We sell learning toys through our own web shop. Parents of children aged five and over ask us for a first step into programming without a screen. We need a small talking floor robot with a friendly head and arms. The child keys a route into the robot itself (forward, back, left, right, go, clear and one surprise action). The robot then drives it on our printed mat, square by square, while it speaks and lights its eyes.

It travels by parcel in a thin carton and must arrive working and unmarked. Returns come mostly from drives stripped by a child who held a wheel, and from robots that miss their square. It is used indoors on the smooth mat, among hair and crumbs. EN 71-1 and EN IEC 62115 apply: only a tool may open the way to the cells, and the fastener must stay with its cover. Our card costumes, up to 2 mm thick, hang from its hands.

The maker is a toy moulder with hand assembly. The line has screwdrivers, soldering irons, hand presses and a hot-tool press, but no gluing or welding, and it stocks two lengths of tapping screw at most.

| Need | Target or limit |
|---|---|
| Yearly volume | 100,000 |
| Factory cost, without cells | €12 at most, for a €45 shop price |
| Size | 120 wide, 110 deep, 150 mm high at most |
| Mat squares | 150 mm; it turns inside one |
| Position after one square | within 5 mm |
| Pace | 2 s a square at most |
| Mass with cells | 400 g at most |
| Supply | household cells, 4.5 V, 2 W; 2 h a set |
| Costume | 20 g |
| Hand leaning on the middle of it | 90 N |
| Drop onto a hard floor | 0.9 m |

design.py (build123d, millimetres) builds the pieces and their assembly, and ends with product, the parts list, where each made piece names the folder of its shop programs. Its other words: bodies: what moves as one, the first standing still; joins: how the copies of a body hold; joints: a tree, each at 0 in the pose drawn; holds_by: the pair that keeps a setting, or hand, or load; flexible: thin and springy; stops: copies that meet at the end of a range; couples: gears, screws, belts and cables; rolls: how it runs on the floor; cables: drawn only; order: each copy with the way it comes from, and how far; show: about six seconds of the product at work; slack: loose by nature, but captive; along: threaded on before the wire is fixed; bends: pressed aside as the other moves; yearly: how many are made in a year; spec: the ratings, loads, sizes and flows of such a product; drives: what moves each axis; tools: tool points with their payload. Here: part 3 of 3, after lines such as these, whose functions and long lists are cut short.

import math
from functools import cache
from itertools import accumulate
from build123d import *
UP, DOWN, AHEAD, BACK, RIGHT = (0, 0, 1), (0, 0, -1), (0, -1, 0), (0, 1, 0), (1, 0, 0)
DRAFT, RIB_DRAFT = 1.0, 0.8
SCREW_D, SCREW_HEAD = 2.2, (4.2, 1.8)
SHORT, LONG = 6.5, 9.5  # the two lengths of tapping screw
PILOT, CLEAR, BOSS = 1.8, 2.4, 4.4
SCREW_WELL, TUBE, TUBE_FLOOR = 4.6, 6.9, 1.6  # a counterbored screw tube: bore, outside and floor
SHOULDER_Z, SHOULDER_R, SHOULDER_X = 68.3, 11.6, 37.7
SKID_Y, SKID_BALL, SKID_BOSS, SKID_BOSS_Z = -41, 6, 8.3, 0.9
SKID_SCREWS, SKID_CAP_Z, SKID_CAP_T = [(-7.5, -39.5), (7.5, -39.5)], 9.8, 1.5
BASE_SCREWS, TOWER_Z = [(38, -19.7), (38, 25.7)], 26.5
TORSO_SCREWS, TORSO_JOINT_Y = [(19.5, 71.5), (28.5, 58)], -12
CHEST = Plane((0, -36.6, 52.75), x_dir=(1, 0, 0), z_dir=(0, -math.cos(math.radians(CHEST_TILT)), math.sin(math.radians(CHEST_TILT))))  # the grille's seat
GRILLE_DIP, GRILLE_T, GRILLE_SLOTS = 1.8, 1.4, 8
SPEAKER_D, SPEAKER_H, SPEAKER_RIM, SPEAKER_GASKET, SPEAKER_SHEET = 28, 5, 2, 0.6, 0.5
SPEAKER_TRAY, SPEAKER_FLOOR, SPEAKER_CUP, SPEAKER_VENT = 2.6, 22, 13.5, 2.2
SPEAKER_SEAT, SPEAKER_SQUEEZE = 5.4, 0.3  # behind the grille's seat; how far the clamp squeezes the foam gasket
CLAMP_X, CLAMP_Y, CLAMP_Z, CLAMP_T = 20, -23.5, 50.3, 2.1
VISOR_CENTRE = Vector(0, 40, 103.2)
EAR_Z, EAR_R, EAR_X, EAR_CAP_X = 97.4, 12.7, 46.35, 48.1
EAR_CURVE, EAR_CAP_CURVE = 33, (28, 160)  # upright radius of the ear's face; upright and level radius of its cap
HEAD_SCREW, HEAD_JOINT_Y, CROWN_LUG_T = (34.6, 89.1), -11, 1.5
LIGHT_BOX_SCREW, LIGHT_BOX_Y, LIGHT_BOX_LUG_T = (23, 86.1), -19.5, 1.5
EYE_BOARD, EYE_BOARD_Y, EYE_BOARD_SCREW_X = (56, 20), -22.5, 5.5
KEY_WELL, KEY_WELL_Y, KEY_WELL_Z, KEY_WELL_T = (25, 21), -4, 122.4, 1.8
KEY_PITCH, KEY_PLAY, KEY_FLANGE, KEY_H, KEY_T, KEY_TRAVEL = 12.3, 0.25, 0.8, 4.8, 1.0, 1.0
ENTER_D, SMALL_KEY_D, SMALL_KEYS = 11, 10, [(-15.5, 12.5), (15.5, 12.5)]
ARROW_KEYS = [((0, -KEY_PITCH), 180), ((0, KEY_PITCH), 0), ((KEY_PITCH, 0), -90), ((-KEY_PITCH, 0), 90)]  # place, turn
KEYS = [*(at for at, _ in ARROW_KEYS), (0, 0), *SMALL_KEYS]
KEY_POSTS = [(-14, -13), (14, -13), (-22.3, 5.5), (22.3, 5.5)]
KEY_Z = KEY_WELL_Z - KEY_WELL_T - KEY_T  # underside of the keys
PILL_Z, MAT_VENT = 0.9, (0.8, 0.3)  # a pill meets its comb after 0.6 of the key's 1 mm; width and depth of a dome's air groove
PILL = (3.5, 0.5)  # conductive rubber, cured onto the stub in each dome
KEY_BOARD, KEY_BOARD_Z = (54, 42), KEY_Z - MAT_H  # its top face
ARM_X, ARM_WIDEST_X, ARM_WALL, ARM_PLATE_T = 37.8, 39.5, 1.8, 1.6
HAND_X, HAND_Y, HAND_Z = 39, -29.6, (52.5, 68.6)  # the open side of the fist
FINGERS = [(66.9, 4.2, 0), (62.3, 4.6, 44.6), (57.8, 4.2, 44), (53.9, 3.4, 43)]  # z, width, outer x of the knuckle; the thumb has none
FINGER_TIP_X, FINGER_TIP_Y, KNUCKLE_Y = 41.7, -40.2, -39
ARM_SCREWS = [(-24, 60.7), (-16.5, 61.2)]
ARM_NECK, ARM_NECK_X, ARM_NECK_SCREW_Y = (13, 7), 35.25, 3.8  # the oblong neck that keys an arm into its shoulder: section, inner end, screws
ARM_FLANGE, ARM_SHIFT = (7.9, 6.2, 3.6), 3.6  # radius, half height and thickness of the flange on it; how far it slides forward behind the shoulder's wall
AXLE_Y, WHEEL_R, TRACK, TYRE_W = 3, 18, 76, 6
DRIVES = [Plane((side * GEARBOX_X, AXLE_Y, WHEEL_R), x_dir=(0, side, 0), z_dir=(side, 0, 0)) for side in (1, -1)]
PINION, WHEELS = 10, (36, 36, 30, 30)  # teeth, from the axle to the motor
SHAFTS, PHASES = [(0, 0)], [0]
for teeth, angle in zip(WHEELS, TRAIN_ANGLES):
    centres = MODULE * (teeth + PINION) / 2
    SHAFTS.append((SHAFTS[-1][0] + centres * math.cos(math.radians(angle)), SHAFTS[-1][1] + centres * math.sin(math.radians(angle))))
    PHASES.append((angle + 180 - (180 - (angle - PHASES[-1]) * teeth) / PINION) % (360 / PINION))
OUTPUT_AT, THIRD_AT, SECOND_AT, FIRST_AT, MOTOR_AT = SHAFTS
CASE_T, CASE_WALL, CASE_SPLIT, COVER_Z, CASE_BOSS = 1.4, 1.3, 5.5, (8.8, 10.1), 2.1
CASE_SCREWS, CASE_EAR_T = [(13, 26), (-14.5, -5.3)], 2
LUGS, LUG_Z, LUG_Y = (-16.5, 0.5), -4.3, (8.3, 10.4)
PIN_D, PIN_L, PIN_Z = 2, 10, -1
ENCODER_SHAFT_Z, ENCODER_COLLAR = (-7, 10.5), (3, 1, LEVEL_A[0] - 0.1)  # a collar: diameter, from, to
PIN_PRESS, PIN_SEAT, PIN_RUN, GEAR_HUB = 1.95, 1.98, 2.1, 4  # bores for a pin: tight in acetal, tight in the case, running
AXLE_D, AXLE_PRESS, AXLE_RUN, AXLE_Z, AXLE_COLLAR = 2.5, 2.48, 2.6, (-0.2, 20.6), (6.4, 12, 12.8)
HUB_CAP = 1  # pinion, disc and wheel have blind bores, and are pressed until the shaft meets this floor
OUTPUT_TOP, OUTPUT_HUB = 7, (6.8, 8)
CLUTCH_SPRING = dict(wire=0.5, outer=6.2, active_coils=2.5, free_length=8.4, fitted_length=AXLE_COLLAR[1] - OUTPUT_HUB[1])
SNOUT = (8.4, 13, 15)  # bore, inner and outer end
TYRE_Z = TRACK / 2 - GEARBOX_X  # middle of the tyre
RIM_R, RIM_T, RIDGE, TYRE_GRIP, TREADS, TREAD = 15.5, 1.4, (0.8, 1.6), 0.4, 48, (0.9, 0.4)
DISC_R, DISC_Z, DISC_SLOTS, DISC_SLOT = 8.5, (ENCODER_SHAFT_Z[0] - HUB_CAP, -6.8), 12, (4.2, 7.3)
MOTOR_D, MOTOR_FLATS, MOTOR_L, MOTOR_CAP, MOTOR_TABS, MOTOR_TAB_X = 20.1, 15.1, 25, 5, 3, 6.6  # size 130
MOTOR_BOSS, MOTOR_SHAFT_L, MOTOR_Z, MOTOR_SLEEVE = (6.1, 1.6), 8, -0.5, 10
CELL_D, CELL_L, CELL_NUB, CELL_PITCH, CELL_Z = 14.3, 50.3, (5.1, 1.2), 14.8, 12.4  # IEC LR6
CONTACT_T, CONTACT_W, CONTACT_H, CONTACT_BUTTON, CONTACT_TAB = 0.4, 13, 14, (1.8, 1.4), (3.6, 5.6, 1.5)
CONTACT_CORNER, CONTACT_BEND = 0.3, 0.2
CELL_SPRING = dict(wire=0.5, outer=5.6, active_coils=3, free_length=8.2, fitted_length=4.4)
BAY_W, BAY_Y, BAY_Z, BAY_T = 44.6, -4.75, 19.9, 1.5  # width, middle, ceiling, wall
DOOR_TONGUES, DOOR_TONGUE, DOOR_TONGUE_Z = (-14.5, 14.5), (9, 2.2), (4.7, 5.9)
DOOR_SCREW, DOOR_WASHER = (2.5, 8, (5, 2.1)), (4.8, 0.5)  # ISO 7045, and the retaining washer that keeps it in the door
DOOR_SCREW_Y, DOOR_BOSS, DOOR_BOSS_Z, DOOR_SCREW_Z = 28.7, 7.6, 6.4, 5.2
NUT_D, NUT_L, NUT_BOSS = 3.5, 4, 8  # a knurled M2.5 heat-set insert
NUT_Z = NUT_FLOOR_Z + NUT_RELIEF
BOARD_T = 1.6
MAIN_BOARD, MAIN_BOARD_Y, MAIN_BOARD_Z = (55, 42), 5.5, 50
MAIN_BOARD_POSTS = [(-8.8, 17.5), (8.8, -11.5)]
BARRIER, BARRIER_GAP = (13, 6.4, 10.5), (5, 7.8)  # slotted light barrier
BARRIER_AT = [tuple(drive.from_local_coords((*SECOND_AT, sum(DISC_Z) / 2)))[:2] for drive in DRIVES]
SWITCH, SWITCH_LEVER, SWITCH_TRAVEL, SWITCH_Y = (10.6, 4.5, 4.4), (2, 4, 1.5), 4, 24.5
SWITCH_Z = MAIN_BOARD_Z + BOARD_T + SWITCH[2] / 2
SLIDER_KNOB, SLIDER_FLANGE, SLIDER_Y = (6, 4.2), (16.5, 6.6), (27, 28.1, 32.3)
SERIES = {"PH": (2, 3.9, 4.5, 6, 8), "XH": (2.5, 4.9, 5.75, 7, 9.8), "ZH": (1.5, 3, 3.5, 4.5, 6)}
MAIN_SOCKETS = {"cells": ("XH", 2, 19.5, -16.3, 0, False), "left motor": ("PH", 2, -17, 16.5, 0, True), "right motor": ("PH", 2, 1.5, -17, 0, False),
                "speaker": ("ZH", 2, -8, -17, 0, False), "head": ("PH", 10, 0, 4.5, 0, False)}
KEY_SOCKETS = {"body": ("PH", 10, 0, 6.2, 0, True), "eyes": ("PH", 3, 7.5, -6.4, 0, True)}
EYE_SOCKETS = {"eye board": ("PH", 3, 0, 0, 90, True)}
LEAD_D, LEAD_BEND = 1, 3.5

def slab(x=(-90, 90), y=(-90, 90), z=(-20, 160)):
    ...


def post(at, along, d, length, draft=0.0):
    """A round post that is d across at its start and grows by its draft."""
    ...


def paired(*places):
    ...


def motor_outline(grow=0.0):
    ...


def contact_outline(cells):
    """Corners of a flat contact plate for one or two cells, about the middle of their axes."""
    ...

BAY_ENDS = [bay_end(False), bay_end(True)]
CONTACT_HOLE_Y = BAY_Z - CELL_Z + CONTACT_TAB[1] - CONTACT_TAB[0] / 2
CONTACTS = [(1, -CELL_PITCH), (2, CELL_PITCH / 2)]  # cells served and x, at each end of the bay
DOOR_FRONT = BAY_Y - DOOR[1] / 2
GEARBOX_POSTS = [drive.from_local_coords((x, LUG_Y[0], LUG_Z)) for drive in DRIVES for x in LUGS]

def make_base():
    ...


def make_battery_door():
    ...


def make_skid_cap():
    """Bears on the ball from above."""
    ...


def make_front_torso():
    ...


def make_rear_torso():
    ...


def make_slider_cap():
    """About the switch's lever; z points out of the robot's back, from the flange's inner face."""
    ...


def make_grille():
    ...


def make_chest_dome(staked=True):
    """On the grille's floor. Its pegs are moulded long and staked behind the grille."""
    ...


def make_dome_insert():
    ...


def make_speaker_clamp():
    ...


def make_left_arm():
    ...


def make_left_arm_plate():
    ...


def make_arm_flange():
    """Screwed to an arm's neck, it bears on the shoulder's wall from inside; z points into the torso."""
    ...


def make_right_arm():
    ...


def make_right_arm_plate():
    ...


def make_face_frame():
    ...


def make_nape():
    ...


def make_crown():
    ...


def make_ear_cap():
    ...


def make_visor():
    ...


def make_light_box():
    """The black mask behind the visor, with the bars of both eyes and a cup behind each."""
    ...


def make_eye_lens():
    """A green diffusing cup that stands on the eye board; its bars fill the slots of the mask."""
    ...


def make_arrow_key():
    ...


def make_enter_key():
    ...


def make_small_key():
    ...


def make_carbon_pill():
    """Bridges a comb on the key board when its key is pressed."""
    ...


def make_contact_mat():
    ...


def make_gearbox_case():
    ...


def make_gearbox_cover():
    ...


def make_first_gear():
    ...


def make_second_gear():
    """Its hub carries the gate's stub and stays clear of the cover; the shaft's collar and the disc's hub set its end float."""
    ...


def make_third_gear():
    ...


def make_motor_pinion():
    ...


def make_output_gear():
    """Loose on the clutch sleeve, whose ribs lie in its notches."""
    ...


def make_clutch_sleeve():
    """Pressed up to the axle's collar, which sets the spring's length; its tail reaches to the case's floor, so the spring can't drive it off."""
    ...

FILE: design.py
def shaft_profile(d, ends, collar):
    r, (start, end), (across_collar, low, high) = d / 2, ends, collar
    rim = across_collar / 2
    return [(0, start), (r - 0.25, start), (r, start + 0.4), (r, low), (rim - 0.15, low), (rim, low + 0.15), (rim, high - 0.15), (rim - 0.15, high), (r, high), (r, end - 0.4), (r - 0.25, end), (0, end)]


AXLE_PROFILE, ENCODER_SHAFT_PROFILE = shaft_profile(AXLE_D, AXLE_Z, AXLE_COLLAR), shaft_profile(PIN_D, ENCODER_SHAFT_Z, ENCODER_COLLAR)


def make_axle():
    """Knurled under the clutch sleeve and under the wheel."""
    with BuildPart() as axle:
        with BuildSketch(Plane.XZ):
            Polygon(*AXLE_PROFILE, align=None)
        revolve()
    return axle.part


def make_encoder_shaft():
    """Knurled under the disc and under the second gear, which is pressed down onto its collar."""
    with BuildPart() as shaft:
        with BuildSketch(Plane.XZ):
            Polygon(*ENCODER_SHAFT_PROFILE, align=None)
        revolve()
    return shaft.part


def make_coil(wire, outer, fitted_length, **_):
    with BuildPart() as spring:
        with BuildSketch():
            Circle(outer / 2)
            Circle(outer / 2 - wire, mode=Mode.SUBTRACT)
        extrude(amount=fitted_length)
    return spring.part


def make_clutch_spring():
    return make_coil(**CLUTCH_SPRING)


def make_cell_spring():
    return make_coil(**CELL_SPRING)


def make_encoder_disc():
    with BuildPart() as disc:
        with BuildSketch(Plane.XY.offset(DISC_Z[0])):
            Circle(DISC_R)
            with PolarLocations(0, DISC_SLOTS):
                near, far = ((r, r * math.tan(math.pi / DISC_SLOTS / 2)) for r in DISC_SLOT)
                Polygon((near[0], -near[1]), (far[0], -far[1]), far, near, align=None, mode=Mode.SUBTRACT)
        extrude(amount=DISC_Z[1] - DISC_Z[0])
        add(post((0, 0, DISC_Z[1]), UP, 4.6, -CASE_BOSS - 0.2 - DISC_Z[1], -DRAFT))
        add([post((0, 0, ENCODER_SHAFT_Z[0]), UP, PIN_PRESS, 10), post((0, 0, -CASE_BOSS - 0.2), DOWN, PIN_PRESS + 0.4, 0.25, -45)], mode=Mode.SUBTRACT)
    return disc.part


def rim_profile():
    """The seat of the tyre, from the inside out, with the ridge that keeps it on."""
    high, wide = RIDGE
    return [(RIM_R - 0.05, TYRE_Z - TYRE_W / 2), (RIM_R, TYRE_Z - wide / 2 - 0.3), (RIM_R + high, TYRE_Z - wide / 2 + 0.2), (RIM_R + high, TYRE_Z + wide / 2 - 0.2), (RIM_R, TYRE_Z + wide / 2 + 0.3), (RIM_R - 0.05, TYRE_Z + TYRE_W / 2)]


def make_wheel():
    inner, outer, web, r = TYRE_Z - TYRE_W / 2, TYRE_Z + TYRE_W / 2, SNOUT[2] + 0.2, AXLE_PRESS / 2
    with BuildPart() as wheel:
        with BuildSketch(Plane.XZ):
            Polygon(*rim_profile(), (3, outer), (2.9, AXLE_Z[1] + HUB_CAP), (0, AXLE_Z[1] + HUB_CAP), (0, AXLE_Z[1]), (r, AXLE_Z[1]), (r, web + 0.3), (r + 0.3, web), (RIM_R - RIM_T - 0.1, web), (RIM_R - RIM_T, inner), align=None)
        revolve()
        rib = Solid.extrude(Face(Wire.make_polygon([(2.5, -0.5, outer - 0.2), (RIM_R - 2, -0.5, outer - 0.2), (2.5, -0.5, outer + 2.6)])), (0, 1, 0))
        add([rib.rotate(Axis.Z, 30 + 60 * k) for k in range(6)])
        with BuildSketch(Plane.XY.offset(web)):
            with PolarLocations(9.8, 6):
                Circle(2.4)
        extrude(amount=outer - web, mode=Mode.SUBTRACT)
    return wheel.part


def make_tyre():
    # Stretched 2.6 % onto the rim, which lifts its tread by about 0.3; drawn as moulded
    with BuildPart() as tyre:
        with BuildSketch(Plane.XZ) as section:
            Polygon(*((r - TYRE_GRIP, z) for r, z in rim_profile()[::-1]), (WHEEL_R, TYRE_Z - TYRE_W / 2), (WHEEL_R, TYRE_Z + TYRE_W / 2), align=None)
            fillet(section.vertices().group_by(Axis.X)[-1], 1.1)
        revolve()
        with BuildSketch(Plane.XY.offset(TYRE_Z)):
            with PolarLocations(WHEEL_R, TREADS, start_angle=180 / TREADS):
                Rectangle(2 * TREAD[1], TREAD[0])
        extrude(amount=TYRE_W, both=True, mode=Mode.SUBTRACT)
    return tyre.part


# ================================================================ contacts and boards
def make_contact(cells, bent=True):
    """The embossed button meets a cell's plus pole, or centres the spring that meets its minus pole. The tab goes through the bay's roof and is bent over it."""
    d, h = CONTACT_BUTTON
    with BuildPart() as plate:
        with BuildSketch() as blank:
            Polygon(*contact_outline(cells), align=None)
            fillet(blank.vertices(), CONTACT_CORNER)
            with Locations((0, CONTACT_HOLE_Y)):
                Circle(CONTACT_TAB[2] / 2, mode=Mode.SUBTRACT)
        extrude(amount=CONTACT_T)
        for x in [0] if cells == 1 else [-CELL_PITCH / 2, CELL_PITCH / 2]:
            add(post((x, 0, CONTACT_T), UP, d + 2 * h, h, -45))
            add(post((x, 0, 0), UP, d + 2 * h, h, -45), mode=Mode.SUBTRACT)
        if bent:
            root, arc = BAY_Z + BAY_T - CELL_Z - 0.05, math.pi / 2 * (CONTACT_BEND + CONTACT_T / 2)
            axis, leg = Axis((0, root, -CONTACT_BEND), (-1, 0, 0)), plate.part & slab(y=(root + arc, 30))
            add(slab(y=(root, 30)), mode=Mode.SUBTRACT)
            add([Solid.revolve(plate.faces().sort_by(Axis.Y)[-1], 90, axis), leg.translate((0, -arc, 0)).rotate(axis, 90)])
    return plate.part


def make_end_contact():
    return make_contact(1)


def make_bridge_contact():
    return make_contact(2)


MAIN_BOARD_AT = Plane((0, MAIN_BOARD_Y, MAIN_BOARD_Z))
KEY_BOARD_AT = Plane((0, KEY_WELL_Y, KEY_BOARD_Z - BOARD_T))
EYE_BOARD_AT = Plane((0, EYE_BOARD_Y + BOARD_T, VISOR_CENTRE.Z), x_dir=(1, 0, 0), z_dir=(0, -1, 0))
# Each board: size, corner radius, screw holes
MAIN_BOARD_SHAPE = (MAIN_BOARD, 6, [(x, y - MAIN_BOARD_Y) for x, y in MAIN_BOARD_POSTS])
KEY_BOARD_SHAPE = (KEY_BOARD, 8, KEY_POSTS)
EYE_BOARD_SHAPE = (EYE_BOARD, 6, [(-EYE_BOARD_SCREW_X, 0), (EYE_BOARD_SCREW_X, 0)])


def make_board(size, corner, holes):
    with BuildPart() as board:
        with BuildSketch():
            RectangleRounded(*size, corner)
            with Locations(*holes):
                Circle(CLEAR / 2, mode=Mode.SUBTRACT)
        extrude(amount=BOARD_T)
    return board.part


def make_main_board():
    return make_board(*MAIN_BOARD_SHAPE)


def make_key_board():
    return make_board(*KEY_BOARD_SHAPE)


def make_eye_board():
    return make_board(*EYE_BOARD_SHAPE)


# ================================================================ bought parts
def make_screw(d, length, head, pointed=True):
    """A pan head with a cross recess; it bears at z = 0."""
    (across_head, high), r = head, d / 2
    with BuildPart() as screw:
        with BuildSketch(Plane.XZ) as section:
            tip = [(0.2, -length), (r, 0.8 * d - length)] if pointed else [(r - 0.3, -length), (r, 0.3 - length)]
            Polygon((0, -length), *tip, (r, 0), (across_head / 2, 0), (across_head / 2, high), (0, high), align=None)
            fillet(section.vertices().group_by(Axis.Y)[-1].sort_by(Axis.X)[-1], 0.5 * high)
        revolve()
        with BuildSketch(Plane.XY.offset(high)):
            Rectangle(d, 0.25 * d)
            Rectangle(0.25 * d, d)
        extrude(amount=-0.6 * high, mode=Mode.SUBTRACT)
    return screw.part


def make_ring(outer, bore, thick):
    with BuildPart() as ring:
        with BuildSketch():
            Circle(outer / 2)
            Circle(bore / 2, mode=Mode.SUBTRACT)
        extrude(amount=-thick)
    return ring.part


def make_gear_pin():
    with BuildPart() as pin:
        add(post((0, 0, 0), UP, PIN_D, PIN_L))
        chamfer(pin.edges().filter_by(GeomType.CIRCLE), 0.2)
    return pin.part


def make_ball():
    with BuildPart() as steel:
        Sphere(SKID_BALL / 2)
    return steel.part


def make_cell():
    with BuildPart() as cell:
        add(post((0, 0, 0), UP, CELL_D, CELL_L - CELL_NUB[1]))
        chamfer(cell.edges().filter_by(GeomType.CIRCLE), 0.4)
        add(post((0, 0, CELL_L), DOWN, *CELL_NUB))
    return cell.part


def make_motor():
    with BuildPart() as motor:
        extrude(motor_outline(), MOTOR_CAP - MOTOR_L)
        fillet(motor.faces().sort_by(Axis.Z)[-1].edges(), 0.9)
        extrude(Pos(0, 0, MOTOR_CAP - MOTOR_L) * motor_outline(-0.5), -MOTOR_CAP)
        add([post((0, 0, 0), UP, *MOTOR_BOSS), post((0, 0, -MOTOR_L), DOWN, MOTOR_BOSS[0], MOTOR_TABS / 2)])
        add(post((0, 0, -2.6), UP, PIN_D + 0.04, 6), mode=Mode.SUBTRACT)
        with Locations((0, -MOTOR_TAB_X, -MOTOR_L), (0, MOTOR_TAB_X, -MOTOR_L)):
            Box(2, 0.4, MOTOR_TABS, align=(Align.CENTER, Align.CENTER, Align.MAX))
    return motor.part


def make_motor_shaft():
    with BuildPart() as shaft:
        add(post((0, 0, -2.5), UP, PIN_D, MOTOR_SHAFT_L + 2.5))
        chamfer(shaft.edges().group_by(Axis.Z)[-1], 0.2)
    return shaft.part


def make_speaker_basket():
    a, b, g = SPEAKER_D / 2 - SPEAKER_RIM - 0.8, SPEAKER_FLOOR / 2, -SPEAKER_GASKET
    with BuildPart() as basket:
        with BuildSketch(Plane.XZ):
            Polygon((0, -SPEAKER_TRAY), (b, -SPEAKER_TRAY), (a, g), (SPEAKER_D / 2, g), (SPEAKER_D / 2, g - SPEAKER_SHEET), (a + 0.5, g - SPEAKER_SHEET), (b + 0.4, -SPEAKER_TRAY - SPEAKER_SHEET), (0, -SPEAKER_TRAY - SPEAKER_SHEET), align=None)
        revolve()
        with PolarLocations((SPEAKER_CUP + SPEAKER_FLOOR) / 4, 6):
            Cylinder(SPEAKER_VENT / 2, 20, mode=Mode.SUBTRACT)
        add(post((0, 0, -SPEAKER_H), UP, SPEAKER_CUP, SPEAKER_H - SPEAKER_TRAY))
        fillet(basket.edges().group_by(Axis.Z)[0], 0.5)
    return basket.part


def make_speaker_cone():
    a, g, c, low, roll = SPEAKER_D / 2 - SPEAKER_RIM, -SPEAKER_GASKET, SPEAKER_CUP * 0.36, 0.6 - SPEAKER_TRAY, 2
    with BuildPart() as cone:
        with BuildSketch(Plane.XZ):
            with BuildLine():
                for up in (0, 0.25):
                    Line((a - 0.02, g + up), (a - 0.8, g + up))
                    ThreePointArc((a - 0.8, g + up), (a - 0.8 - roll / 2, g + up + 0.1 * roll), (a - 0.8 - roll, g + up))
                    Line((a - 0.8 - roll, g + up), (c, low + up))
                    ThreePointArc((c, low + up), (c / 2, low + up + 0.19 * c), (0, low + up + 0.25 * c))
                Line((a - 0.02, g), (a - 0.02, g + 0.25))
                Line((0, low + 0.25 * c), (0, low + 0.25 * c + 0.25))
            make_face()
        revolve()
    return cone.part


def make_speaker_gasket():
    with BuildPart() as gasket:
        with BuildSketch(Plane.XY.offset(SPEAKER_SQUEEZE)):
            Circle(SPEAKER_D / 2)
            Circle(SPEAKER_D / 2 - SPEAKER_RIM, mode=Mode.SUBTRACT)
        extrude(amount=-SPEAKER_GASKET - SPEAKER_SQUEEZE)
    return gasket.part


SPEAKER_PADS = [(x, -(SPEAKER_FLOOR + SPEAKER_CUP) / 4, -SPEAKER_TRAY - 1.3) for x in (-1.35, 1.35)]


def make_speaker_terminals():
    with BuildPart() as terminals:
        with Locations((0, SPEAKER_PADS[0][1], -SPEAKER_TRAY - SPEAKER_SHEET)):
            Box(5.1, 3.6, 0.6, align=(Align.CENTER, Align.CENTER, Align.MAX))
        add([post(at, UP, 2.1, 0.3) for at in SPEAKER_PADS])
    return terminals.part


def make_light_barrier():
    with BuildPart() as barrier:
        Box(*BARRIER, align=(Align.CENTER, Align.CENTER, Align.MAX))
        with Locations((0, 0, -BARRIER[2])):
            Box(BARRIER_GAP[0], BARRIER[1], BARRIER_GAP[1], align=(Align.CENTER, Align.CENTER, Align.MIN), mode=Mode.SUBTRACT)
    return barrier.part


def make_switch_body():
    with BuildPart() as body:
        Box(*SWITCH)
        with Locations((0, SWITCH[1] / 2, 0)):
            Box(SWITCH_LEVER[0] + SWITCH_TRAVEL + 0.1, 2, SWITCH_LEVER[2] + 0.1, mode=Mode.SUBTRACT)
    return body.part


def make_switch_lever():
    with BuildPart() as lever:
        with Locations((0, SWITCH[1] / 2 - 0.95, 0)):
            Box(SWITCH_LEVER[0], SWITCH_LEVER[1] + 0.95, SWITCH_LEVER[2], align=(Align.CENTER, Align.MIN, Align.CENTER))
    return lever.part


def make_socket(series, ways):
    pitch, ends, wide, high, _ = SERIES[series]
    long, standing = pitch * (ways - 1) + ends, (Align.CENTER, Align.CENTER, Align.MIN)
    with BuildPart() as socket:
        Box(long, wide, high, align=standing)
        with Locations((0, 0, 1.5)):
            Box(long - 1, wide - 1, high, align=standing, mode=Mode.SUBTRACT)
        with Locations((0, wide / 2, 2.5)):  # the key's slot
            Box(long - ends - 0.5, 2, high, align=standing, mode=Mode.SUBTRACT)
    return socket.part

def make_plug(series, ways):
    pitch, ends, wide, high, mated = SERIES[series]
    long, standing = pitch * (ways - 1) + ends, (Align.CENTER, Align.CENTER, Align.MIN)
    with BuildPart() as plug:
        with Locations((0, 0, 1.5)):
            Box(long - 0.97, wide - 0.97, high - 1.5, align=standing)  # a little tight in its socket
        with Locations((0, 0.5, 2.6)):
            Box(long - ends - 0.7, wide - 1, high - 2.6, align=standing)
        with Locations((0, 0, high)):
            Box(long - 0.1, wide, mated - high, align=standing)
    return plug.part


# ================================================================ places
def screw_at(head, along):
    return Plane(head, z_dir=-Vector(along)).location


def on_drives(at=(0, 0), z=0.0, turn=0.0):
    return [drive.location * Pos(*at, z) * Rot(0, 0, turn) for drive in DRIVES]


def socket_places(board, sockets):
    """Each socket's name, its series and ways, and its place."""
    return {name: ((series, ways), board.location * Pos(x, y, 0 if under else BOARD_T) * Rot(180 * under, 0, turn)) for name, (series, ways, x, y, turn, under) in sockets.items()}


SOCKETS = {**socket_places(MAIN_BOARD_AT, MAIN_SOCKETS), **socket_places(KEY_BOARD_AT, KEY_SOCKETS), **socket_places(EYE_BOARD_AT, EYE_SOCKETS)}
# Each size of connector: how its pieces are named, the maker's socket, and its amperes
CONNECTORS = {**{("PH", ways): (f"{ways}-way", f"B{ways}B-PH-K", 2) for ways in (2, 3, 10)}, ("XH", 2): ("for cells", "B2B-XH-A", 3), ("ZH", 2): ("for speaker", "B2B-ZR", 1)}
KEY_AT, SPEAKER_AT, DOME_AT = Pos(0, KEY_WELL_Y, KEY_Z), CHEST.location * Pos(0, 0, -SPEAKER_SEAT), CHEST.location * Pos(0, 0, -GRILLE_DIP)
FLANGES_AT = [Pos(side * ARM_NECK_X, 0, SHOULDER_Z) * Rot(0, -side * 90, 0) for side in (1, -1)]
FRONT_END, REAR_END = (end.location for end in BAY_ENDS)
# The cells lie in series: the end that holds each one's plus pole, the end with its spring, and its x on the first
CELLS = [(FRONT_END, REAR_END, -CELL_PITCH), (REAR_END, FRONT_END, 0), (FRONT_END, REAR_END, CELL_PITCH)]
SHORT_SCREWS = {
    "gearbox": [drive.location * Pos(x, y, CASE_SPLIT + CASE_EAR_T) for drive in DRIVES for x, y in CASE_SCREWS],
    "drive": [screw_at(at + Vector(0, 0, LUG_Y[1] - LUG_Y[0]), DOWN) for at in GEARBOX_POSTS],
    "main board": [screw_at((x, y, MAIN_BOARD_Z + BOARD_T), DOWN) for x, y in MAIN_BOARD_POSTS],
    "skid": [screw_at((x, y, SKID_CAP_Z + SKID_CAP_T), DOWN) for x, y in SKID_SCREWS],
    "speaker": [screw_at((x, CLAMP_Y + CLAMP_T, z), AHEAD) for x, z in paired((CLAMP_X, CLAMP_Z))],
    "left arm": [screw_at((ARM_X, y, z), RIGHT) for y, z in ARM_SCREWS],
    "right arm": [screw_at((-ARM_X, y, z), -Vector(RIGHT)) for y, z in ARM_SCREWS],
    "front torso": [screw_at((x, y, TOWER_Z - TUBE_FLOOR), UP) for x, y in paired(BASE_SCREWS[0])],
    "rear torso": [screw_at((x, y, TOWER_Z - TUBE_FLOOR), UP) for x, y in paired(BASE_SCREWS[1])],
    "light box": [screw_at((x, LIGHT_BOX_Y + LIGHT_BOX_LUG_T, z), AHEAD) for x, z in paired(LIGHT_BOX_SCREW)],
    "eye board": [screw_at((x, EYE_BOARD_Y + BOARD_T, z), AHEAD) for x, z in paired((EYE_BOARD_SCREW_X, VISOR_CENTRE.Z))],
    "key board": [screw_at((x, KEY_WELL_Y + y, KEY_BOARD_Z - BOARD_T), UP) for x, y in KEY_POSTS],
}
LONG_SCREWS = {
    "torso": [screw_at((x, TORSO_JOINT_Y + TUBE_FLOOR, z), AHEAD) for x, z in paired(*TORSO_SCREWS)],
    **{f"{side} flange": [at * Pos(0, y, ARM_FLANGE[2]) for y in (-ARM_NECK_SCREW_Y, ARM_NECK_SCREW_Y)] for side, at in zip(("left", "right"), FLANGES_AT)},
    "head": [screw_at((x, HEAD_JOINT_Y + TUBE_FLOOR, z), AHEAD) for x, z in paired(HEAD_SCREW)],
}

if __name__ == "__main__":
    case, cover, motor, motor_shaft, motor_pinion = make_gearbox_case(), make_gearbox_cover(), make_motor(), make_motor_shaft(), make_motor_pinion()
    first_gear, second_gear, third_gear, output_gear = make_first_gear(), make_second_gear(), make_third_gear(), make_output_gear()
    sleeve, clutch_spring, axle, wheel, tyre, disc = make_clutch_sleeve(), make_clutch_spring(), make_axle(), make_wheel(), make_tyre(), make_encoder_disc()
    gear_pin, encoder_shaft, barrier = make_gear_pin(), make_encoder_shaft(), make_light_barrier()
    end_contact, bridge_contact, cell_spring, cell = make_end_contact(), make_bridge_contact(), make_cell_spring(), make_cell()
    arm_flange, ear_cap, eye_lens, arrow_key, small_key = make_arm_flange(), make_ear_cap(), make_eye_lens(), make_arrow_key(), make_small_key()
    short_screw, long_screw = make_screw(SCREW_D, SHORT, SCREW_HEAD), make_screw(SCREW_D, LONG, SCREW_HEAD)
    carbon_pill = make_carbon_pill()
    socket, plug = ({size: make(*size) for size in CONNECTORS} for make in (make_socket, make_plug))

    assembly = Compound(children=[
        Pos() * make_base(),  # Base-1
        Pos() * make_battery_door(),  # Battery door-1
        screw_at((0, DOOR_SCREW_Y, DOOR_SCREW_Z), UP) * make_screw(*DOOR_SCREW, pointed=False),  # Door screw-1
        Pos(0, DOOR_SCREW_Y, NUT_Z + NUT_L) * make_ring(NUT_D, DOOR_SCREW[0], NUT_L),  # Door nut-1
        Pos(0, DOOR_SCREW_Y, DOOR_BOSS_Z + DOOR_WASHER[1]) * make_ring(DOOR_WASHER[0], DOOR_SCREW[0] - 0.04, DOOR_WASHER[1]),  # Retaining washer-1
        Pos(0, SKID_Y, SKID_BALL / 2) * make_ball(),  # Skid ball-1
        Pos() * make_skid_cap(),  # Skid cap-1
        *[end * Pos(CONTACTS[0][1], 0) * end_contact for end in (FRONT_END, REAR_END)],  # End contact
        *[end * Pos(CONTACTS[1][1], 0) * bridge_contact for end in (FRONT_END, REAR_END)],  # Bridge contact
        *[minus * Pos(-x, 0, CONTACT_T) * cell_spring for _, minus, x in CELLS],  # Cell spring
        *[minus * Pos(-x, 0, CONTACT_T + CELL_SPRING["fitted_length"]) * cell for _, minus, x in CELLS],  # Cell
        *[place * case for place in on_drives()],  # Gearbox case
        *[place * cover for place in on_drives()],  # Gearbox cover
        *[place * motor for place in on_drives(MOTOR_AT, MOTOR_Z)],  # Motor
        *[place * motor_shaft for place in on_drives(MOTOR_AT, MOTOR_Z)],  # Motor shaft
        *[place * motor_pinion for place in on_drives(MOTOR_AT, turn=PHASES[4])],  # Motor pinion
        *[place * first_gear for place in on_drives(FIRST_AT, turn=PHASES[3])],  # First gear
        *[place * second_gear for place in on_drives(SECOND_AT, turn=PHASES[2])],  # Second gear
        *[place * third_gear for place in on_drives(THIRD_AT, turn=PHASES[1])],  # Third gear
        *[place * output_gear for place in on_drives()],  # Output gear
        *[place * gear_pin for at in (FIRST_AT, THIRD_AT) for place in on_drives(at, PIN_Z)],  # Gear pin
        *[place * encoder_shaft for place in on_drives(SECOND_AT)],  # Encoder shaft
        *[place * disc for place in on_drives(SECOND_AT)],  # Encoder disc
        *[place * sleeve for place in on_drives()],  # Clutch sleeve
        *[place * clutch_spring for place in on_drives(z=OUTPUT_HUB[1])],  # Clutch spring
        *[place * axle for place in on_drives()],  # Axle
        *[place * wheel for place in on_drives()],  # Wheel
        *[place * tyre for place in on_drives()],  # Tyre
        MAIN_BOARD_AT.location * make_main_board(),  # Main board-1
        *[Pos(x, y, MAIN_BOARD_Z) * barrier for x, y in BARRIER_AT],  # Light barrier
        Pos(0, SWITCH_Y, SWITCH_Z) * make_switch_body(),  # Switch-1
        Pos(0, SWITCH_Y, SWITCH_Z) * make_switch_lever(),  # Switch lever-1
        Plane((0, SLIDER_Y[0], SWITCH_Z), x_dir=RIGHT, z_dir=BACK).location * make_slider_cap(),  # Slider cap-1
        Pos() * make_front_torso(),  # Front torso-1
        Pos() * make_rear_torso(),  # Rear torso-1
        CHEST.location * make_grille(),  # Grille-1
        DOME_AT * make_chest_dome(),  # Chest dome-1
        DOME_AT * make_dome_insert(),  # Dome insert-1
        SPEAKER_AT * make_speaker_basket(),  # Speaker-1
        SPEAKER_AT * make_speaker_cone(),  # Speaker cone-1
        SPEAKER_AT * make_speaker_gasket(),  # Speaker gasket-1
        SPEAKER_AT * make_speaker_terminals(),  # Speaker terminals-1
        Pos() * make_speaker_clamp(),  # Speaker clamp-1
        Pos() * make_left_arm(),  # Left arm-1
        Pos() * make_left_arm_plate(),  # Left arm plate-1
        Pos() * make_right_arm(),  # Right arm-1
        Pos() * make_right_arm_plate(),  # Right arm plate-1
        *[place * arm_flange for place in FLANGES_AT],  # Arm flange
        Pos() * make_face_frame(),  # Face frame-1
        Pos() * make_nape(),  # Nape-1
        Pos() * make_crown(),  # Crown-1
        *[Rot(0, 0, turn) * ear_cap for turn in (0, 180)],  # Ear cap
        Pos() * make_visor(),  # Visor-1
        Pos() * make_light_box(),  # Light box-1
        *[Pos(VISOR_CENTRE) * Rot(0, turn, 0) * Pos(-VISOR_CENTRE) * eye_lens for turn in (0, 180)],  # Eye lens
        EYE_BOARD_AT.location * make_eye_board(),  # Eye board-1
        *[KEY_AT * Pos(*at) * Rot(0, 0, turn) * arrow_key for at, turn in ARROW_KEYS],  # Arrow key
        KEY_AT * make_enter_key(),  # Enter key-1
        KEY_AT * Pos(*SMALL_KEYS[0]) * small_key,  # Clear key-1
        KEY_AT * Pos(*SMALL_KEYS[1]) * small_key,  # Action key-1
        Pos(0, KEY_WELL_Y, KEY_BOARD_Z) * make_contact_mat(),  # Contact mat-1
        *[Pos(x, KEY_WELL_Y + y, KEY_BOARD_Z + PILL_Z) * carbon_pill for x, y in KEYS],  # Carbon pill
        KEY_BOARD_AT.location * make_key_board(),  # Key board-1
        *[place * socket[size] for size, place in SOCKETS.values() if size == ("PH", 2)],  # Socket 2-way
        *[place * socket[size] for size, place in SOCKETS.values() if size == ("PH", 3)],  # Socket 3-way
        *[place * socket[size] for size, place in SOCKETS.values() if size == ("PH", 10)],  # Socket 10-way
        *[place * socket[size] for size, place in SOCKETS.values() if size == ("XH", 2)],  # Socket for cells
        *[place * socket[size] for size, place in SOCKETS.values() if size == ("ZH", 2)],  # Socket for speaker
        *[place * plug[size] for size, place in SOCKETS.values() if size == ("PH", 2)],  # Plug 2-way
        *[place * plug[size] for size, place in SOCKETS.values() if size == ("PH", 3)],  # Plug 3-way
        *[place * plug[size] for size, place in SOCKETS.values() if size == ("PH", 10)],  # Plug 10-way
        *[place * plug[size] for size, place in SOCKETS.values() if size == ("XH", 2)],  # Plug for cells
        *[place * plug[size] for size, place in SOCKETS.values() if size == ("ZH", 2)],  # Plug for speaker
        *[place * short_screw for places in SHORT_SCREWS.values() for place in places],  # Short screw
        *[place * long_screw for places in LONG_SCREWS.values() for place in places],  # Long screw
    ])


# ================================================================ product
RED, WHITE, BLACK, BLUE, GREEN, NATURAL = "#cf1f24 plastic", "white plastic", "black plastic", "#2452a4 plastic", "#4fb02a plastic", "#ece8dc plastic"
ACETAL, MOTOR, SPEAKER = "acetal (POM)", "small brushed DC motor 130, 4.5 V, 7000 rpm, 0.9 A stalled, knurled shaft 2 x 8", "small loudspeaker 28 x 5, 8 ohm, 0.5 W, with foam gasket"
SLIDE_SWITCH = "slide switch SP3T, right angle, 3 positions, 10.6 x 4.4, 2 mm travel, lever 4, 0.1 A"
SIDES = [(1, "left"), (2, "right")]
STAGES = [("wheel", "Output gear"), ("third gear", "Third gear"), ("second gear", "Second gear"), ("first gear", "First gear"), ("rotor", "Motor pinion")]
KEY_NAMES = {"forward key": "Arrow key-1", "back key": "Arrow key-2", "left key": "Arrow key-3", "right key": "Arrow key-4", "enter key": "Enter key-1", "clear key": "Clear key-1", "action key": "Action key-1"}
PILLS = [f"Carbon pill-{n + 1}" for n in range(len(KEYS))]
STEP = 150  # one square of the play board


def made(name, material, finish, **more):
    return {name: {"folder": name.lower().replace(" ", "_"), "material": material, "finish": finish, **more}}


def copies(name, *numbers):
    return [f"{name}-{n}" for n in numbers]


def screws(group):
    name, groups = ("Short screw", SHORT_SCREWS) if group in SHORT_SCREWS else ("Long screw", LONG_SCREWS)
    return copies(name, *(n + 1 for n, of in enumerate(of for of, places in groups.items() for _ in places) if of == group))


def connector(kind, name):
    size = SOCKETS[name][0]
    return f"{kind} {CONNECTORS[size][0]}-{[other for other in SOCKETS if SOCKETS[other][0] == size].index(name) + 1}"


def put(pieces, way=None, travel=20, **more):
    return {"put": [pieces] if isinstance(pieces, str) else pieces, **({"from": list(way), "travel": travel} if way else {}), **more}


def xyz(point):
    return [round(v, 3) for v in Vector(point)]


def wire(colour, *corners):
    """A lead in straight runs from corner to corner, each corner bent round."""
    points = [Vector(p) for p in corners]
    through = [(points[0], points[1] - points[0])]
    for a, p, b in zip(points, points[1:], points[2:]):
        u, v = (p - a).normalized(), (b - p).normalized()
        half = math.radians(u.get_angle(v)) / 2
        reach, rise = LEAD_BEND * math.tan(half), LEAD_BEND * (1 / math.cos(half) - 1)
        through += [(p - u * reach, u), (p + (v - u).normalized() * rise, u + v), (p + v * reach, v)]
    through.append((points[-1], points[-1] - points[-2]))
    return {"d": LEAD_D, "finish": f"{colour} plastic", "through": [["body", xyz(p), xyz(way.normalized())] for p, way in through]}


def way_in(name, way):
    """Where a lead enters its plug."""
    (series, ways), place = SOCKETS[name]
    pitch, *_, mated = SERIES[series]
    return (place * Pos(pitch * (way - (ways - 1) / 2), 0, mated)).position


def over_board(name, way, z):
    """The end of a lead that rises from z past the main board's front edge, and arches over into its plug."""
    end, ahead, up = way_in(name, way), Vector(0, -2 * LEAD_BEND - 0.4, 0), Vector(0, 0, LEAD_BEND + 0.6)
    return [Vector(end.X, end.Y, z) + ahead, end + ahead + up, end + up, end]


def under_board(name, way, z):
    """The end of a lead that rises from z into a plug under the main board."""
    end = way_in(name, way)
    return [Vector(end.X, end.Y, z), end]


def ribbon(start, end, *corners):
    """A core from each way of one plug to the same way of another. They lie side by side round the corners, and fan out to the plugs."""
    series, ways = SOCKETS[start][0]
    points = [way_in(start, (ways - 1) / 2), *map(Vector, corners), way_in(end, (ways - 1) / 2)]
    side, mitres = (way_in(start, 1) - way_in(start, 0)).normalized(), []
    for k, (a, p, b) in enumerate(zip(points, points[1:], points[2:])):
        u, v = (p - a).normalized(), (b - p).normalized()
        lean = side.dot(v) / (1 + u.dot(v))
        mitres.append((side - u * lean) * (SERIES[series][0] if k in (0, len(corners) - 1) else 1.2 * LEAD_D))
        side -= (u + v) * lean
    return [wire("grey", way_in(start, way), *(p + by * (way - (ways - 1) / 2) for p, by in zip(points[1:], mitres)), way_in(end, way)) for way in range(ways)]


def motor_tab(drive, upper):
    return drive.from_local_coords((MOTOR_AT[0], MOTOR_AT[1] + (MOTOR_TAB_X if upper else -MOTOR_TAB_X), MOTOR_Z - MOTOR_L - MOTOR_TABS + 0.7)) + drive.x_dir


def contact_tab(end):
    return (end * Pos(CONTACTS[0][1], BAY_Z + BAY_T - CELL_Z + CONTACT_BEND + CONTACT_T, -CONTACT_TAB[0] + 0.4)).position


def speaker_pad(k):
    return (SPEAKER_AT * Pos(SPEAKER_PADS[k])).position


def drive_steps(n, side):
    out, inward = xyz(DRIVES[n - 1].z_dir), xyz(-DRIVES[n - 1].z_dir)
    return [
        {"group": f"{side} axle", "steps": [put(f"Axle-{n}"), put(f"Clutch spring-{n}", inward), put(f"Output gear-{n}", inward), put(f"Clutch sleeve-{n}", inward)]},
        {"group": f"{side} second gear", "steps": [put(f"Encoder shaft-{n}"), put(f"Second gear-{n}", out)]},
        {"group": f"{side} wheel", "steps": [put(f"Wheel-{n}"), put(f"Tyre-{n}", out)]},
        {"group": f"{side} drive", "steps": [
            put(f"Gearbox case-{n}"), put(copies("Gear pin", n, n + 2), out), put([f"Motor-{n}", f"Motor shaft-{n}"], inward, 25), put(f"Motor pinion-{n}", out),
            put(f"Third gear-{n}", out), put(f"@{side} second gear", out), put(f"First gear-{n}", out), put(f"@{side} axle", out),
            put(f"Gearbox cover-{n}", out), put(screws("gearbox")[2 * n - 2:2 * n], out), put(f"Encoder disc-{n}", inward), put(f"@{side} wheel", out)]},
    ]


def arm_steps(n, side):
    inward = xyz(-DRIVES[n - 1].z_dir)
    return {"group": f"{side} arm", "steps": [put(f"{side.title()} arm-1"), put(f"{side.title()} arm plate-1", inward), put(screws(f"{side} arm"), inward), put(f"Arm flange-{n}", inward), put(screws(f"{side} flange"), inward)]}


def ear_step(n, side):
    return put(f"Ear cap-{n}", (side, 0, -0.2), turn={"at": [side * (EAR_X - EAR_CURVE), 0, EAR_Z], "axis": [0, side, 0], "angle": 12})


ROOF_LEAD_Z = BAY_Z + BAY_T + 1.6
CHEST_OUT, CHEST_IN = xyz(CHEST.z_dir), xyz(-CHEST.z_dir)

product = {
    "name": "Talking coding robot",
    "yearly": 100000,
    "pieces": {
        **{k: v for name in ("Base", "Battery door", "Left arm", "Left arm plate", "Right arm", "Right arm plate", "Crown", "Ear cap", "Dome insert", "Slider cap") for k, v in made(name, "ABS", RED).items()},
        **{k: v for name in ("Front torso", "Rear torso", "Grille", "Face frame", "Nape", "Enter key") for k, v in made(name, "ABS", WHITE).items()},
        **{k: v for name in ("Light box", "Speaker clamp", "Arm flange", "Wheel", "Gearbox case", "Gearbox cover") for k, v in made(name, "ABS", BLACK).items()},
        **{k: v for name in ("Second gear", "Output gear", "Motor pinion", "Skid cap") for k, v in made(name, ACETAL, WHITE).items()},
        **{k: v for name in ("First gear", "Third gear", "Clutch sleeve") for k, v in made(name, "PA6", NATURAL).items()},
        **{k: v for name in ("Main board", "Key board", "Eye board") for k, v in made(name, "FR4", "#1f7a3c plastic").items()},
        **made("Chest dome", "ABS", BLUE, set=True),
        **made("Visor", "PC", "#202428 clear"),
        **made("Eye lens", "PC", GREEN),
        **made("Arrow key", "ABS", GREEN),
        **made("Clear key", "ABS", "#f2c41c plastic", folder="small_key"),
        **made("Action key", "ABS", "#58b4e4 plastic", folder="small_key"),
        **made("Contact mat", "silicone", "light grey rubber"),
        **made("Encoder disc", ACETAL, BLACK),
        **made("Tyre", "rubber", "black rubber"),
        **made("Axle", "cold-heading steel C10C", "nickel"),
        **made("Encoder shaft", "cold-heading steel C10C", "nickel"),
        **made("Clutch spring", "spring steel", "steel"),
        **made("Cell spring", "spring steel", "nickel"),
        **made("End contact", "steel DC01", "nickel", set=True),
        **made("Bridge contact", "steel DC01", "nickel", set=True),
        "Motor": {"bought": MOTOR, "material": "steel", "finish": "zinc steel", "grams": 16.6},
        "Motor shaft": {"bought": MOTOR, "material": "steel", "finish": "steel", "grams": 0.3},
        "Speaker": {"bought": SPEAKER, "material": "steel", "finish": "zinc steel", "grams": 5.2},
        "Speaker cone": {"bought": SPEAKER, "material": "polyester film", "finish": BLACK, "grams": 0.16, "flexible": True},
        "Speaker gasket": {"bought": SPEAKER, "material": "foam", "finish": "black rubber", "grams": 0.02},
        "Speaker terminals": {"bought": SPEAKER, "material": "epoxy board with solder pads", "finish": "green paint", "grams": 0.03},
        "Switch": {"bought": SLIDE_SWITCH, "material": "steel", "finish": "zinc steel", "grams": 0.5},
        "Switch lever": {"bought": SLIDE_SWITCH, "material": ACETAL, "finish": BLACK, "grams": 0.05},
        "Light barrier": {"bought": "slotted photo-interrupter ITR9608, 5 mm gap, 1.2 V 10 mA", "material": "PC", "finish": BLACK, "grams": 0.6},
        **{f"Socket {name}": {"bought": f"JST {series} socket {part}, {amps} A", "material": "PA6", "finish": NATURAL, "grams": 0.03 * amps * ways} for (series, ways), (name, part, amps) in CONNECTORS.items()},
        **{f"Plug {name}": {"bought": f"JST {series} plug, {ways} ways, with crimped contacts, {amps} A", "material": "PA6", "finish": WHITE, "grams": 0.03 * amps * ways} for (series, ways), (name, _, amps) in CONNECTORS.items()},
        "Carbon pill": {"bought": f"conductive carbon-filled silicone keypad pill {PILL[0]} x {PILL[1]}, under 100 ohm", "material": "silicone", "finish": "black rubber", "grams": 0.006},
        "Cell": {"bought": "CELL AA", "grams": 23},  # alkaline
        "Skid ball": {"bought": f"BALL {SKID_BALL}"},
        "Gear pin": {"bought": f"ISO2338 {PIN_D}x{PIN_L}"},
        "Short screw": {"bought": f"TAPPING {SCREW_D}x{SHORT}"},
        "Long screw": {"bought": f"TAPPING {SCREW_D}x{LONG}"},
        "Door screw": {"bought": "ISO7045 M2.5x8"},
        "Door nut": {"bought": "INSERT M2.5x4"},
        "Retaining washer": {"bought": "nylon retaining washer for M2.5, 4.8 x 0.5", "material": "PA6", "finish": NATURAL, "grams": 0.01},
    },
    "bodies": {
        "body": ["Base-1"],
        **{f"{side} {body}": [f"{name}-{n}" for name in names] for n, side in SIDES for body, names in {
            "wheel": ("Axle", "Clutch sleeve", "Output gear", "Clutch spring", "Wheel", "Tyre"), "third gear": ("Third gear",), "second gear": ("Second gear", "Encoder shaft", "Encoder disc"),
            "first gear": ("First gear",), "rotor": ("Motor shaft", "Motor pinion")}.items()},
        **{key: [copy] for key, copy in KEY_NAMES.items()},
        "slider": ["Switch lever-1", "Slider cap-1"],
        "skid": ["Skid ball-1"],
    },
    "joins": [
        *([f"{a}-{n}", f"{b}-{n}", "press"] for n, _ in SIDES for a, b in (("Motor pinion", "Motor shaft"), ("Second gear", "Encoder shaft"), ("Encoder disc", "Encoder shaft"), ("Clutch sleeve", "Axle"), ("Wheel", "Axle"))),
        *([f"Gear pin-{n + k}", f"Gearbox case-{n}", "press"] for n, _ in SIDES for k in (0, 2)),
        ["Door nut-1", "Base-1", "press"],  # pressed in hot
        ["Retaining washer-1", "Door screw-1", "press"],
        ["Cell spring-1", "Bridge contact-2", "solder"], ["Cell spring-2", "Bridge contact-1", "solder"], ["Cell spring-3", "End contact-2", "solder"],
        ["Chest dome-1", "Grille-1", "stake"],
        *(["Contact mat-1", pill, "overmould"] for pill in PILLS),
        ["Slider cap-1", "Switch lever-1", "press"],
        *([copy, "Main board-1", "solder"] for copy in ("Switch-1", *copies("Light barrier", 1, 2))),
        *([connector("Socket", name), board, "solder"] for board, sockets in (("Main board-1", MAIN_SOCKETS), ("Key board-1", KEY_SOCKETS), ("Eye board-1", EYE_SOCKETS)) for name in sockets),
        *([connector("Plug", name), connector("Socket", name), "press"] for name in SOCKETS),
    ],
    # The slider stands in its middle place, which is on; at -x it is off, and at +x in its second mode.
    "joints": [
        *({"name": f"{side} {stage}", "type": "hinge", "on": "body", "moves": f"{side} {stage}", "at": xyz(DRIVES[n - 1].from_local_coords((*at, TYRE_Z if stage == "wheel" else CASE_SPLIT))), "axis": [1, 0, 0]}
          for n, side in SIDES for (stage, _), at in zip(STAGES, SHAFTS)),
        *({"name": key, "type": "slide", "on": "body", "moves": key, "at": xyz((KEY_AT * Pos(*at)).position), "axis": [0, 0, -1], "range": [0, KEY_TRAVEL]} for key, at in zip(KEY_NAMES, KEYS)),
        {"name": "slider", "type": "slide", "on": "body", "moves": "slider", "at": [0, SWITCH_Y, SWITCH_Z], "axis": [1, 0, 0], "range": [-SWITCH_TRAVEL / 2, SWITCH_TRAVEL / 2], "holds_by": ["Switch-1", "Switch lever-1"]},
        {"name": "skid", "type": "ball", "on": "body", "moves": "skid", "at": [0, SKID_Y, SKID_BALL / 2], "axis": [0, 0, 1], "slack": True},
    ],
    "stops": [
        *({"joint": key, "at": 0, "between": [copy, "Crown-1"]} for key, copy in KEY_NAMES.items()),
        *({"joint": key, "at": KEY_TRAVEL, "between": [copy, "Key board-1"]} for key, copy in KEY_NAMES.items()),
        *({"joint": "slider", "at": end * SWITCH_TRAVEL / 2, "between": ["Switch lever-1", "Switch-1"]} for end in (-1, 1)),
    ],
    # Teeth, pins and the moulded bores of axle (51 rpm) and encoder shaft (660 rpm) run in grease, which is not drawn
    "couples": [{"follows": f"{side} {fast}", "drive": f"{side} {slow}", "ratio": -teeth / PINION, "between": [f"{pinion}-{n}", f"{gear}-{n}"]}
                for n, side in SIDES for (slow, gear), (fast, pinion), teeth in zip(STAGES, STAGES[1:], WHEELS)],
    # The clutch, not the motor, sets the peak torque; the controller holds the speed to 51 rpm.
    "drives": [{"joint": f"{side} wheel", "by": [f"Motor-{n}", f"Motor shaft-{n}"], "rated": 0.02, "peak": 0.028, "speed": 306} for n, side in SIDES],
    "rolls": {"along": list(AHEAD), "wheels": [[f"{side} wheel", f"Tyre-{n}"] for n, side in SIDES]},
    "bends": [["Contact mat-1", copy] for copy in KEY_NAMES.values()],
    # The arms are fixed. The load is a card costume
    "tools": [{"on": "Left arm-1", "at": [HAND_X - 1, KNUCKLE_Y + 4, FINGERS[1][0]], "payload_kg": 0.02}],
    # Rails: 4.5 V from three AA cells, through a MOSFET that guards against reversed cells, a 1.1 A resettable fuse and a P-channel switch that the slider turns off; 3.3 V, 250 mA from a regulator on the main board.
    # The cells reach the board by an XH plug, the motors by PH plugs and the speaker by a ZH plug; the left motor's leads reach only the socket under the board.
    # Motors: a bridge of four MOSFETs each on 4.5 V (4 A; a motor stalls at 0.9 A), two leads each. Encoders: light barriers soldered to the main board, each lamp on a 3.3 V output of its own, 5 mA.
    # Speaker: bridge amplifier on 4.5 V, two leads. Keys and eyes: a 10-core ribbon through the neck to the key board, and 3 cores from there to the eye board.
    # Both lie in service loops, which let the head come 70 mm off the torso and the crown 60 mm off the face while they are plugged in.
    "cables": [
        wire("red", contact_tab(FRONT_END), contact_tab(FRONT_END) + Vector(0, 0, 5), *over_board("cells", 1, 42)),
        wire("black", contact_tab(REAR_END), (-14.5, 22, ROOF_LEAD_Z), (-14.5, AXLE_Y, ROOF_LEAD_Z), (14.5, AXLE_Y, ROOF_LEAD_Z), (14.5, -17, ROOF_LEAD_Z), *over_board("cells", 0, 40)),
        wire("red", motor_tab(DRIVES[0], True), (-3.4, 25, 40.4), (-8, 26, 34), *under_board("left motor", 1, 34)),
        wire("black", motor_tab(DRIVES[0], False), (-6.8, 24, 27.2), *under_board("left motor", 0, 31)),
        wire("red", motor_tab(DRIVES[1], True), (2.4, -18.6, 40.4), *over_board("right motor", 0, 49)),
        wire("black", motor_tab(DRIVES[1], False), (7.2, -18.8, 27.2), *over_board("right motor", 1, 50)),
        *(wire(colour, speaker_pad(k), speaker_pad(k) + Vector(CHEST_IN) * 2, *over_board("speaker", k, 45)) for k, colour in enumerate(("white", "blue"))),
        *ribbon("head", "body", (0, 10, 66), (0, -14, 66), (0, -14, 74), (0, 2, 74), (0, 2, 88), (0, 22, 88), (0, 22, 98), (0, 2.2, 98)),
        *ribbon("eyes", "eye board", (7.5, -10.4, 94), (-24, -10.4, 94), (-24, 10, 98), (-13, 10, 100), (-13, -5, 103.2), (0, -5, 103.2)),
    ],
    "order": [
        put("Base-1"), put("Door nut-1", UP), put("Skid ball-1", UP), put("Skid cap-1", UP), put(screws("skid"), UP),
        *({"group": contact, "steps": [put(contact), put(f"Cell spring-{n}", way)]} for n, contact, way in ((1, "Bridge contact-2", AHEAD), (2, "Bridge contact-1", BACK), (3, "End contact-2", AHEAD))),
        put("End contact-1", DOWN, 30), put("@End contact-2", DOWN, 30), put("@Bridge contact-1", DOWN, 30), put("@Bridge contact-2", DOWN, 30),
        *(step for n, side in SIDES for step in drive_steps(n, side)),
        put("@left drive", UP, 60), put("@right drive", UP, 60), put(screws("drive"), UP, 30),
        {"group": "main board", "steps": [put("Main board-1"), put([*copies("Light barrier", 1, 2), connector("Socket", "left motor")], DOWN), put(["Switch-1", "Switch lever-1"], UP),
                                          put([connector("Socket", name) for name in MAIN_SOCKETS if name != "left motor"], UP), put("Slider cap-1", BACK)]},
        put("@main board", UP), put(screws("main board"), UP), put([connector("Plug", name) for name in ("cells", "right motor")], UP, 9), put(connector("Plug", "left motor"), DOWN, 7),
        {"group": "grille", "steps": [put("Grille-1"), put("Dome insert-1", CHEST_OUT), put("Chest dome-1", CHEST_OUT), put(["Speaker-1", "Speaker cone-1", "Speaker gasket-1", "Speaker terminals-1"], CHEST_IN)]},
        {"group": "chest", "steps": [put("Front torso-1"), put("@grille", BACK, 50), put("Speaker clamp-1", BACK, 50), put(screws("speaker"), BACK, 40)]},
        put("@chest", AHEAD, 60), put(screws("front torso"), DOWN, 35), put(connector("Plug", "speaker"), UP, 7),
        {"group": "keypad", "steps": [put("Key board-1"), put([connector("Socket", name) for name in KEY_SOCKETS], DOWN)]},
        {"group": "mat", "steps": [put("Contact mat-1"), put(PILLS, DOWN)]},  # in the mould
        {"group": "crown", "steps": [put("Crown-1"), put(list(KEY_NAMES.values()), DOWN, 40), put("@mat", DOWN, 40), put("@keypad", DOWN, 40), put(screws("key board"), DOWN, 40),
                                     put([connector("Plug", name) for name in KEY_SOCKETS], DOWN, 30), ear_step(1, 1), ear_step(2, -1)]},
        {"group": "eye board", "steps": [put("Eye board-1"), put(connector("Socket", "eye board"), BACK)]},
        {"group": "eyes", "steps": [put("Light box-1"), put(copies("Eye lens", 1, 2), BACK), put("@eye board", BACK), put(screws("eye board"), BACK)]},
        {"group": "head", "steps": [put("Face frame-1"), put("Visor-1", BACK, 50), put("@eyes", BACK, 50), put(screws("light box"), BACK, 40),
                                    put(connector("Plug", "eye board"), BACK), put("@crown", BACK, 60), put("Nape-1", BACK, 60), put(screws("head"), BACK, 50)]},
        *(arm_steps(n, side) for n, side in SIDES),
        put("@head", BACK, 70), put(connector("Plug", "head"), UP, 7), put("@left arm", path=[[0, ARM_SHIFT, 0], [25, 0, 0]]), put("@right arm", path=[[0, ARM_SHIFT, 0], [-25, 0, 0]]),
        put("Rear torso-1", BACK, 60), put(screws("torso"), BACK, 55), put(screws("rear torso"), DOWN, 35),
        put(copies("Cell", 1, 2, 3), DOWN, 25),
        # At the bench the screw goes through door and washer first, and is driven as the door shuts
        {"group": "door", "steps": [put("Battery door-1"), put("Retaining washer-1", UP)]},
        put("@door", (0, 1, -0.25), 8, turn={"at": [0, DOOR_FRONT, DOOR_TONGUE_Z[0]], "axis": [-1, 0, 0], "angle": 8}), put("Door screw-1", DOWN),
    ],
    "show": [
        {"move": {"slider": SWITCH_TRAVEL / 2}, "seconds": 0.3}, {"light": True, "seconds": 0.3},
        *({"move": {key: depth}, "seconds": 0.2} for key in ("forward key", "back key", "enter key") for depth in (KEY_TRAVEL, 0)),
        {"move": {"roll": STEP}, "seconds": 1.6}, {"move": {"roll": 0}, "seconds": 1.6},
    ],
    "spec": {"size": [101, 90, 130], "grams": 305, "volts": 4.5, "watts": 2},
}
